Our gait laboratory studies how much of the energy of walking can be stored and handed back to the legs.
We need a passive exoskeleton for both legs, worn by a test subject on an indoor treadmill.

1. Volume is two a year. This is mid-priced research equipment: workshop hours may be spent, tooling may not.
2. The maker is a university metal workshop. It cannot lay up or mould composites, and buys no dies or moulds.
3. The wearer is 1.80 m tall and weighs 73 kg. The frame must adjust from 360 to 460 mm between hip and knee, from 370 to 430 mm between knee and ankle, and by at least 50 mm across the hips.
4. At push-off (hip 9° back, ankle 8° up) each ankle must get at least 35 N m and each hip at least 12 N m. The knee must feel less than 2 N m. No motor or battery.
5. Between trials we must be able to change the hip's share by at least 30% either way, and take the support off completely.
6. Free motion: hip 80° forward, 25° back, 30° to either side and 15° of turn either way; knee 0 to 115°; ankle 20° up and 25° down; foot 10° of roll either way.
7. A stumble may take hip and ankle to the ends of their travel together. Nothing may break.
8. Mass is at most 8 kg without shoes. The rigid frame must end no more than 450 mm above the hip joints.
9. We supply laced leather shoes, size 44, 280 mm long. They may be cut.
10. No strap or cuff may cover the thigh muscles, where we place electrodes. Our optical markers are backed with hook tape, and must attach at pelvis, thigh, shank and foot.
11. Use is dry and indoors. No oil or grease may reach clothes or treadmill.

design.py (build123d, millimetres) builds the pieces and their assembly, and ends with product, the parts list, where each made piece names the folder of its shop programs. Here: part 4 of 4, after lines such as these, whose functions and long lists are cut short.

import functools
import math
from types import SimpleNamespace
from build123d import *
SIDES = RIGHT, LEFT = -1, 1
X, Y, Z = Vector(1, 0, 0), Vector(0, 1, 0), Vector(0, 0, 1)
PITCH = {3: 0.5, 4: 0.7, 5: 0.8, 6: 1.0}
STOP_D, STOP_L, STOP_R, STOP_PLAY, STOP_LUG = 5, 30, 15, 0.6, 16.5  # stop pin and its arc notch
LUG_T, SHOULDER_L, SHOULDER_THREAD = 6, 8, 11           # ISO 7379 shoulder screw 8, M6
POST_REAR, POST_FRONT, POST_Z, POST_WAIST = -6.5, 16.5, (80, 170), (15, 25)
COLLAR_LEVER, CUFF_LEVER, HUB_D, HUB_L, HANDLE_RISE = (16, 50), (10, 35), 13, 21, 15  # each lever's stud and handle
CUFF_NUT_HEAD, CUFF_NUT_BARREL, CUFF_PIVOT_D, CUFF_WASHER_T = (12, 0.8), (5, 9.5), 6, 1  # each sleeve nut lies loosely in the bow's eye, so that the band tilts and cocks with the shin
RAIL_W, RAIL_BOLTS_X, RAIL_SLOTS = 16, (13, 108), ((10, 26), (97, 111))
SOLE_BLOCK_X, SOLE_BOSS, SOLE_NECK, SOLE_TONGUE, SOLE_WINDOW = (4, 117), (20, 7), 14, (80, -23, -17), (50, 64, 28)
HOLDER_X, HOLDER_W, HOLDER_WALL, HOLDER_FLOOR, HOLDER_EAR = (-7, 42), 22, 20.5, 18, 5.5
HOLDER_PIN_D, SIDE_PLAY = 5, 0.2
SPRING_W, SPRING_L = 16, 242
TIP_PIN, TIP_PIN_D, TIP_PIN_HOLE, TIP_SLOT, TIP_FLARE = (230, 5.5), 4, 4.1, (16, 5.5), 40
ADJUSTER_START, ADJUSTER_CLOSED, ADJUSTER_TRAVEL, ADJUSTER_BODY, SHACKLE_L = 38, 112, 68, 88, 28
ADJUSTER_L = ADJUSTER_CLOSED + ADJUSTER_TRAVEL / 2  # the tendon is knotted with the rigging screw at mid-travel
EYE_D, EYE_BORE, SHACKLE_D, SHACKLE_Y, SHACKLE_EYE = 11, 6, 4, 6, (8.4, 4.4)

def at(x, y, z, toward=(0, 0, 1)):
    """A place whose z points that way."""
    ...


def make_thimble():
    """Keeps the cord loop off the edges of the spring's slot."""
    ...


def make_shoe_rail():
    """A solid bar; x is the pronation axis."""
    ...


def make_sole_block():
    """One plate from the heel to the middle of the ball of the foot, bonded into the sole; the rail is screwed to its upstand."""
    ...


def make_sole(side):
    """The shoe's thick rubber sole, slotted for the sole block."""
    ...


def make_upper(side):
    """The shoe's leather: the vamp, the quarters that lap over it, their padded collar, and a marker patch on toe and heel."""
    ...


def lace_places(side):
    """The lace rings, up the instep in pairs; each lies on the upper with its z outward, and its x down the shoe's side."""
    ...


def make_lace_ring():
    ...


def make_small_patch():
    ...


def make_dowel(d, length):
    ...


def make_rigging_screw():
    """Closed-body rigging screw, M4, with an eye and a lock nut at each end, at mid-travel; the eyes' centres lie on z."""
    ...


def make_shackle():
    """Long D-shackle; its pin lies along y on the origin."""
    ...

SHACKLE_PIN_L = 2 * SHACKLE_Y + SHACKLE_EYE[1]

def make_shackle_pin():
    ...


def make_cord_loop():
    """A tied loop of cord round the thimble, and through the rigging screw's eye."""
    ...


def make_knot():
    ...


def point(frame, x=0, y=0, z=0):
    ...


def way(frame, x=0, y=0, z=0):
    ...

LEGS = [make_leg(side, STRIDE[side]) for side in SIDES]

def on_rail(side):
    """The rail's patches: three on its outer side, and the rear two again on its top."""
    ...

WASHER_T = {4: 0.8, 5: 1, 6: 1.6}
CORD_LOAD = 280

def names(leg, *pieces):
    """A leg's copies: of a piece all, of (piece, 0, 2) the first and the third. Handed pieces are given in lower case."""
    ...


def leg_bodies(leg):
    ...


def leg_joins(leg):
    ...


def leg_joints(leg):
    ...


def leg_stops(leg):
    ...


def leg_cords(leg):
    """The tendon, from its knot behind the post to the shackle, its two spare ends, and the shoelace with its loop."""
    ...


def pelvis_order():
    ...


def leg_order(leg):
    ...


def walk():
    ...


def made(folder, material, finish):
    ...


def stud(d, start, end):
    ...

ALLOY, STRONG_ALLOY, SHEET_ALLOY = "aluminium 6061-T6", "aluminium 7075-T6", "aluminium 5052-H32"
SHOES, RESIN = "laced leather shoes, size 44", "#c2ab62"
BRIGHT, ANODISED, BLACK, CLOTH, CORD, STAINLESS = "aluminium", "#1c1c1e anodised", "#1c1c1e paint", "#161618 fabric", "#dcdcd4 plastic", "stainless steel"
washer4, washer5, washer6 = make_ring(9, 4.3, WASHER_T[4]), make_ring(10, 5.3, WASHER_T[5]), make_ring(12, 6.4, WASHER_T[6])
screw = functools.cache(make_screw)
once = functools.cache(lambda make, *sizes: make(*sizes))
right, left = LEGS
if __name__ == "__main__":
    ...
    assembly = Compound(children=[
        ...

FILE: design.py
        *[leg.tip * at(0, -SPRING_W / 2, 0, Y) * once(make_dowel, TIP_PIN_D, SPRING_W) for leg in LEGS],  # Tip pin
        *[leg.tip * at(0, 0, 0, Y) * once(make_thimble) for leg in LEGS],  # Thimble
        *[leg.rail * once(make_shoe_rail) for leg in LEGS],  # Shoe rail
        *[leg.shoe * Pos(sum(SOLE_BLOCK_X) / 2, 0, 0) * Rot(0, 0, 0 if leg.side == RIGHT else 180) * once(make_sole_block) for leg in LEGS],  # Sole block
        *[leg.rail * at(x, -RAIL_W / 2, 0, (0, -1, 0)) * washer6 for leg in LEGS for x in RAIL_BOLTS_X],  # Rail washer
        *[leg.rail * at(x, -RAIL_W / 2 - WASHER_T[6], 0, (0, -1, 0)) * screw("button", 6, 25) for leg in LEGS for x in RAIL_BOLTS_X],  # Rail screw
        *[leg.shoe * place * once(make_small_patch) for leg in LEGS for place in on_rail(leg.side)],  # Rail patch
        right.shoe * make_sole(RIGHT),  # Right sole-1
        left.shoe * make_sole(LEFT),  # Left sole-1
        right.shoe * make_upper(RIGHT),  # Right upper-1
        left.shoe * make_upper(LEFT),  # Left upper-1
        *[leg.shoe * place * once(make_lace_ring) for leg in LEGS for place in lace_places(leg.side)],  # Lace ring
        *[leg.adjuster * Pos(0, 0, ADJUSTER_START) * once(make_rigging_screw) for leg in LEGS],  # Rigging screw
        *[leg.adjuster * Pos(0, 0, ADJUSTER_START + ADJUSTER_L) * once(make_shackle) for leg in LEGS],  # Shackle
        *[leg.adjuster * at(0, -SHACKLE_PIN_L / 2, ADJUSTER_START + ADJUSTER_L, -Y) * once(make_shackle_pin) for leg in LEGS],  # Shackle pin
        *[leg.adjuster * once(make_cord_loop) for leg in LEGS],  # Cord loop
        *[place * once(make_knot) for leg in LEGS for place in (leg.cord_hole, leg.adjuster * Pos(0, 0, ADJUSTER_START + ADJUSTER_L + SHACKLE_L + SHACKLE_D / 2))],  # Knot
    ])

    product = {
        "name": "XPED2 passive leg exoskeleton",
        "yearly": 2,
        "pieces": {
            **{piece: made(piece.lower().replace(" ", "_"), material, finish) for material, finish, pieces in [
                ("aluminium 6063-T6", BRIGHT, ["Beam", "Thigh sleeve", "Shank sleeve"]),
                (SHEET_ALLOY, BRIGHT, ["Right side plate", "Left side plate", "Back plate", "Yoke"]),
                (STRONG_ALLOY, BRIGHT, ["Hinge eye", "Right hip frame", "Left hip frame", "Right hip lever", "Left hip lever", "Thigh head", "Knee tongue", "Knee fork", "Ankle fork", "Foot frame",
                                        "Slider", "Slider cheek", "Spring holder", "Spring pad"]),
                (ALLOY, BRIGHT, ["Back post", "Hip pulley", "Guide pulley", "Thimble", "Rod clamp", "Cuff block", "Cuff rod", "Shoe rail"]),
                (STRONG_ALLOY, ANODISED, ["Right collar", "Left collar", "Sole block"]),
                (STRONG_ALLOY, ANODISED, ["Cuff bow"]),
                ("stainless steel 303", STAINLESS, ["Pulley spacer", "Hinge pin"]),
                ("alloy steel 42CrMo4", "blackened steel", ["Knee pin", "Keeper"]),
                ("acetal (POM)", "#1c1c1e plastic", ["Cuff bush"]),
                ("ABS", "#e6e6de plastic", ["Right shell", "Left shell"]),
                ("leather", "#2a2a2c plastic", ["Cuff tab"]),
                ("foam", "#34325a fabric", ["Right liner", "Left liner"]),
                ("foam", CLOTH, ["Back pad"]),
                ("fabric", CLOTH, ["Right belt", "Left belt", "Right shoulder pad", "Left shoulder pad", "Right shoulder webbing", "Left shoulder webbing", "Lock tab", "Cuff band", "Calf strap",
                                   "Plate patch", "Top patch", "Hip patch", "Knee patch", "Ankle patch", "Nose patch", "Heel patch", "Rail patch"])] for piece in pieces},
            "Post patch": made("rail_patch", "fabric", CLOTH),
            # Every screw that has no lock nut has a nylon locking patch on its thread
            **{piece: {"bought": size, "finish": STAINLESS} for size, pieces in {
                "ISO4762 M4x6": ["Slider screw"], "ISO4762 M4x16": ["Clamp screw"], "ISO4762 M5x20": ["Spring screw"], "ISO4762 M6x12": ["Post screw"], "ISO4762 M6x18": ["Beam screw"],
                "ISO7380 M3x8": ["Keeper screw"], "ISO7380 M4x8": ["Bow screw"], "ISO7380 M4x10": ["Belt screw"], "ISO7380 M4x20": ["Nose axle"], "ISO7380 M4x25": ["Slider axle"],
                "ISO7380 M5x16": ["Back screw"], "ISO7380 M5x20": ["Web screw"], "ISO7380 M6x14": ["Plate screw", "Eye screw"], "ISO7380 M6x25": ["Rail screw"],
                "ISO7089 M4": ["Belt washer"], "ISO7089 M5": ["Back washer", "Holder washer"], "ISO7089 M6": ["Beam washer", "King pin washer", "Rail washer"],
                "ISO4032 M4": ["Belt nut"], "ISO7040 M5": ["Back nut"], "ISO7040 M6": ["Beam nut", "King pin nut"],
                "ISO2338 4x16": ["Tip pin"], "ISO2338 4x18": ["Knee axle"]}.items() for piece in pieces},
            "Holder screw": {"bought": "ISO7380 M5x20 10.9", "finish": "zinc steel"},  # the rear one holds the whole leaf down
            **{piece: {"bought": f"hardened dowel ISO 8734 {d} m6 x {length}", "material": "bearing steel 100Cr6", "finish": "steel", "grams": grams}
               for piece, d, length, grams in (("Stop pin", STOP_D, STOP_L, 4.6), ("Holder pin", HOLDER_PIN_D, HOLDER_W, 3.4))},
            "Cuff screw": {"bought": "flanged button screw ISO 7380-2 M4 x 8", "material": "stainless steel", "finish": STAINLESS, "grams": 1.5, "threads": stud(4, 0, -8)},
            "Cuff washer": {"bought": "NYLON M5"},
            "Cuff nut": {"bought": "sleeve nut M4, flat head 12, barrel 5 x 9.5", "material": "stainless steel", "finish": STAINLESS, "grams": 1.2,
                         "threads": [{"male": False, "d": 4, "pitch": PITCH[4], "from": [0, 0, -CUFF_NUT_BARREL[1]], "to": [0, 0, CUFF_NUT_HEAD[1]]}]},
            **{piece: {"bought": f"{size}, bronze lined with PTFE", "material": "phosphor bronze", "finish": "bronze", "grams": grams} for piece, size, grams in (
                ("Bush", "flanged bush ISO 3547 8 x 10 x 7.5", 2), ("Hinge bush", "flanged bush ISO 3547 8 x 10 x 5.5", 1.8), ("Pulley bush", "bush ISO 3547 6 x 8 x 6", 1))},
            # The shop works no glass fibre, so a composite spring maker supplies the leaf, in one piece with its head.
            **{part: {"bought": "tapered leaf spring with head, unidirectional glass-fibre epoxy, 16 wide, 284 long", "material": "glass fibre", "finish": f"{RESIN} plastic", "grams": grams}
               for part, grams in (("Leaf spring", 59), ("Spring head", 18))},
            "King pin": {"bought": "shoulder screw ISO 7379 8 x 90, M6", "material": "steel", "finish": "steel", "grams": 42, "threads": stud(6, POST_Z[0] - POST_Z[1], POST_Z[0] - POST_Z[1] - SHOULDER_THREAD)},
            "Shoulder screw": {"bought": "shoulder screw ISO 7379 8 x 8, M6", "material": "steel", "finish": "steel", "grams": 10, "threads": stud(6, -SHOULDER_L, -SHOULDER_L - SHOULDER_THREAD)},
            "Collar lever": {"bought": "adjustable clamping lever, M5 x 16 stud", "material": "zinc", "finish": BLACK, "grams": 22, "threads": stud(5, 0, -COLLAR_LEVER[0])},
            "Cuff lever": {"bought": "adjustable clamping lever, M5 x 10 stud", "material": "zinc", "finish": BLACK, "grams": 21, "threads": stud(5, 0, -CUFF_LEVER[0])},
            "Carbon tube": {"bought": "carbon fibre hexagon tube 20 x 17, 280 long", "material": "carbon fibre", "finish": "#1a1a1c plastic", "grams": 41},
            **{f"{hand} sole": {"bought": SHOES, "material": "rubber", "finish": "black rubber", "grams": 270} for hand in ("Right", "Left")},  # a cobbler cuts the slot
            **{f"{hand} upper": {"bought": SHOES, "material": "leather", "finish": "#19191b plastic", "grams": 150} for hand in ("Right", "Left")},
            "Lace ring": {"bought": SHOES, "material": "stainless steel", "finish": STAINLESS, "grams": 1.2},
            "Buckle": {"bought": "side-release buckle for 38 mm webbing", "material": "acetal (POM)", "finish": "black plastic", "grams": 20},
            "Ladder lock": {"bought": "ladder lock for 25 mm webbing", "material": "acetal (POM)", "finish": "black plastic", "grams": 4},
            "Wire loop": {"bought": "rectangular wire loop for 32 mm webbing", "material": "stainless steel", "finish": STAINLESS, "grams": 5},
            **{band: {"bought": "self-adhesive hook-and-loop tape, 24 mm", "material": "fabric", "finish": CLOTH, "grams": 1} for band in ("Sleeve band", "Shank band", "Tube band")},
            "Cuff tape": {"bought": "cloth tape, 19 mm, green", "material": "fabric", "finish": "#1f7a5c plastic", "grams": 0.5},
            "Rigging screw": {"bought": "closed-body rigging screw M4, eye and eye, 68 mm of travel, breaks at 4 kN", "material": "stainless steel", "finish": STAINLESS, "grams": 32},
            "Shackle": {"bought": "long D-shackle, 4 mm", "material": "stainless steel", "finish": STAINLESS, "grams": 9,
                        "threads": [{"male": False, "d": 4, "pitch": PITCH[4], "from": [0, SHACKLE_PIN_L / 2 - SHACKLE_EYE[1], 0], "to": [0, SHACKLE_PIN_L / 2, 0]}]},
            "Shackle pin": {"bought": "screw pin M4 of the D-shackle", "material": "stainless steel", "finish": STAINLESS, "grams": 2, "threads": stud(4, SHACKLE_EYE[1] + 1 - SHACKLE_PIN_L, -SHACKLE_PIN_L)},
            "Cord loop": {"bought": "pre-stretched HMPE cord 2.5 mm, tied to a loop", "material": "fabric", "finish": CORD, "grams": 0.8},
            "Knot": {"bought": "pre-stretched HMPE cord 2.5 mm, knotted", "material": "fabric", "finish": CORD, "grams": 0.3}},  # the tendon's own ends
        "bodies": {"pelvis": ["Beam-1"], **{body: copies for leg in LEGS for body, copies in leg_bodies(leg).items()}},
        "joins": [["Back plate-1", "Back pad-1", "glue"], ["Yoke-1", "Back pad-1", "glue"], *[join for leg in LEGS for join in leg_joins(leg)]],
        "joints": [joint for leg in LEGS for joint in leg_joints(leg)],
        "stops": [stop for leg in LEGS for stop in leg_stops(leg)],
        # No supply, motors, sensors or boards. In stance the wearer's hip and ankle draw the tendon 39 mm, to 240 N: 39 Nm at the ankle, 14 at the hip, under 1 at the knee, and 4.5 J for push-off.
        # The HMPE tendon takes under 2 mm of that and breaks at about 5 kN, or half that at a knot. The rigging screw gives 34 mm each way; the slider's rearmost setting needs 17 let out, its foremost 26 taken up.
        # The leaf stands at 240 MPa, with 11 of shear in its tail. The stops of hip and ankle limit the tendon to 670 N, or 750 with the slider right forward: 710 of the leaf's 1000 MPa, and 32 of shear.
        "cables": [cord for leg in LEGS for cord in leg_cords(leg)],
        "order": pelvis_order() + [s for leg in LEGS for s in leg_order(leg)],
        "show": walk(),
        "stands": False,
        "mounted": ["Right shell-1", "Left shell-1"],  # strapped on the wearer, who also holds both cuffs and both shoes
        "spec": {"grams": 6970, "loads": [{"on": names(right, "Tip pin")[0], "newtons": CORD_LOAD, "way": way(right.adjuster, z=1), "at": point(right.tip)}]}}
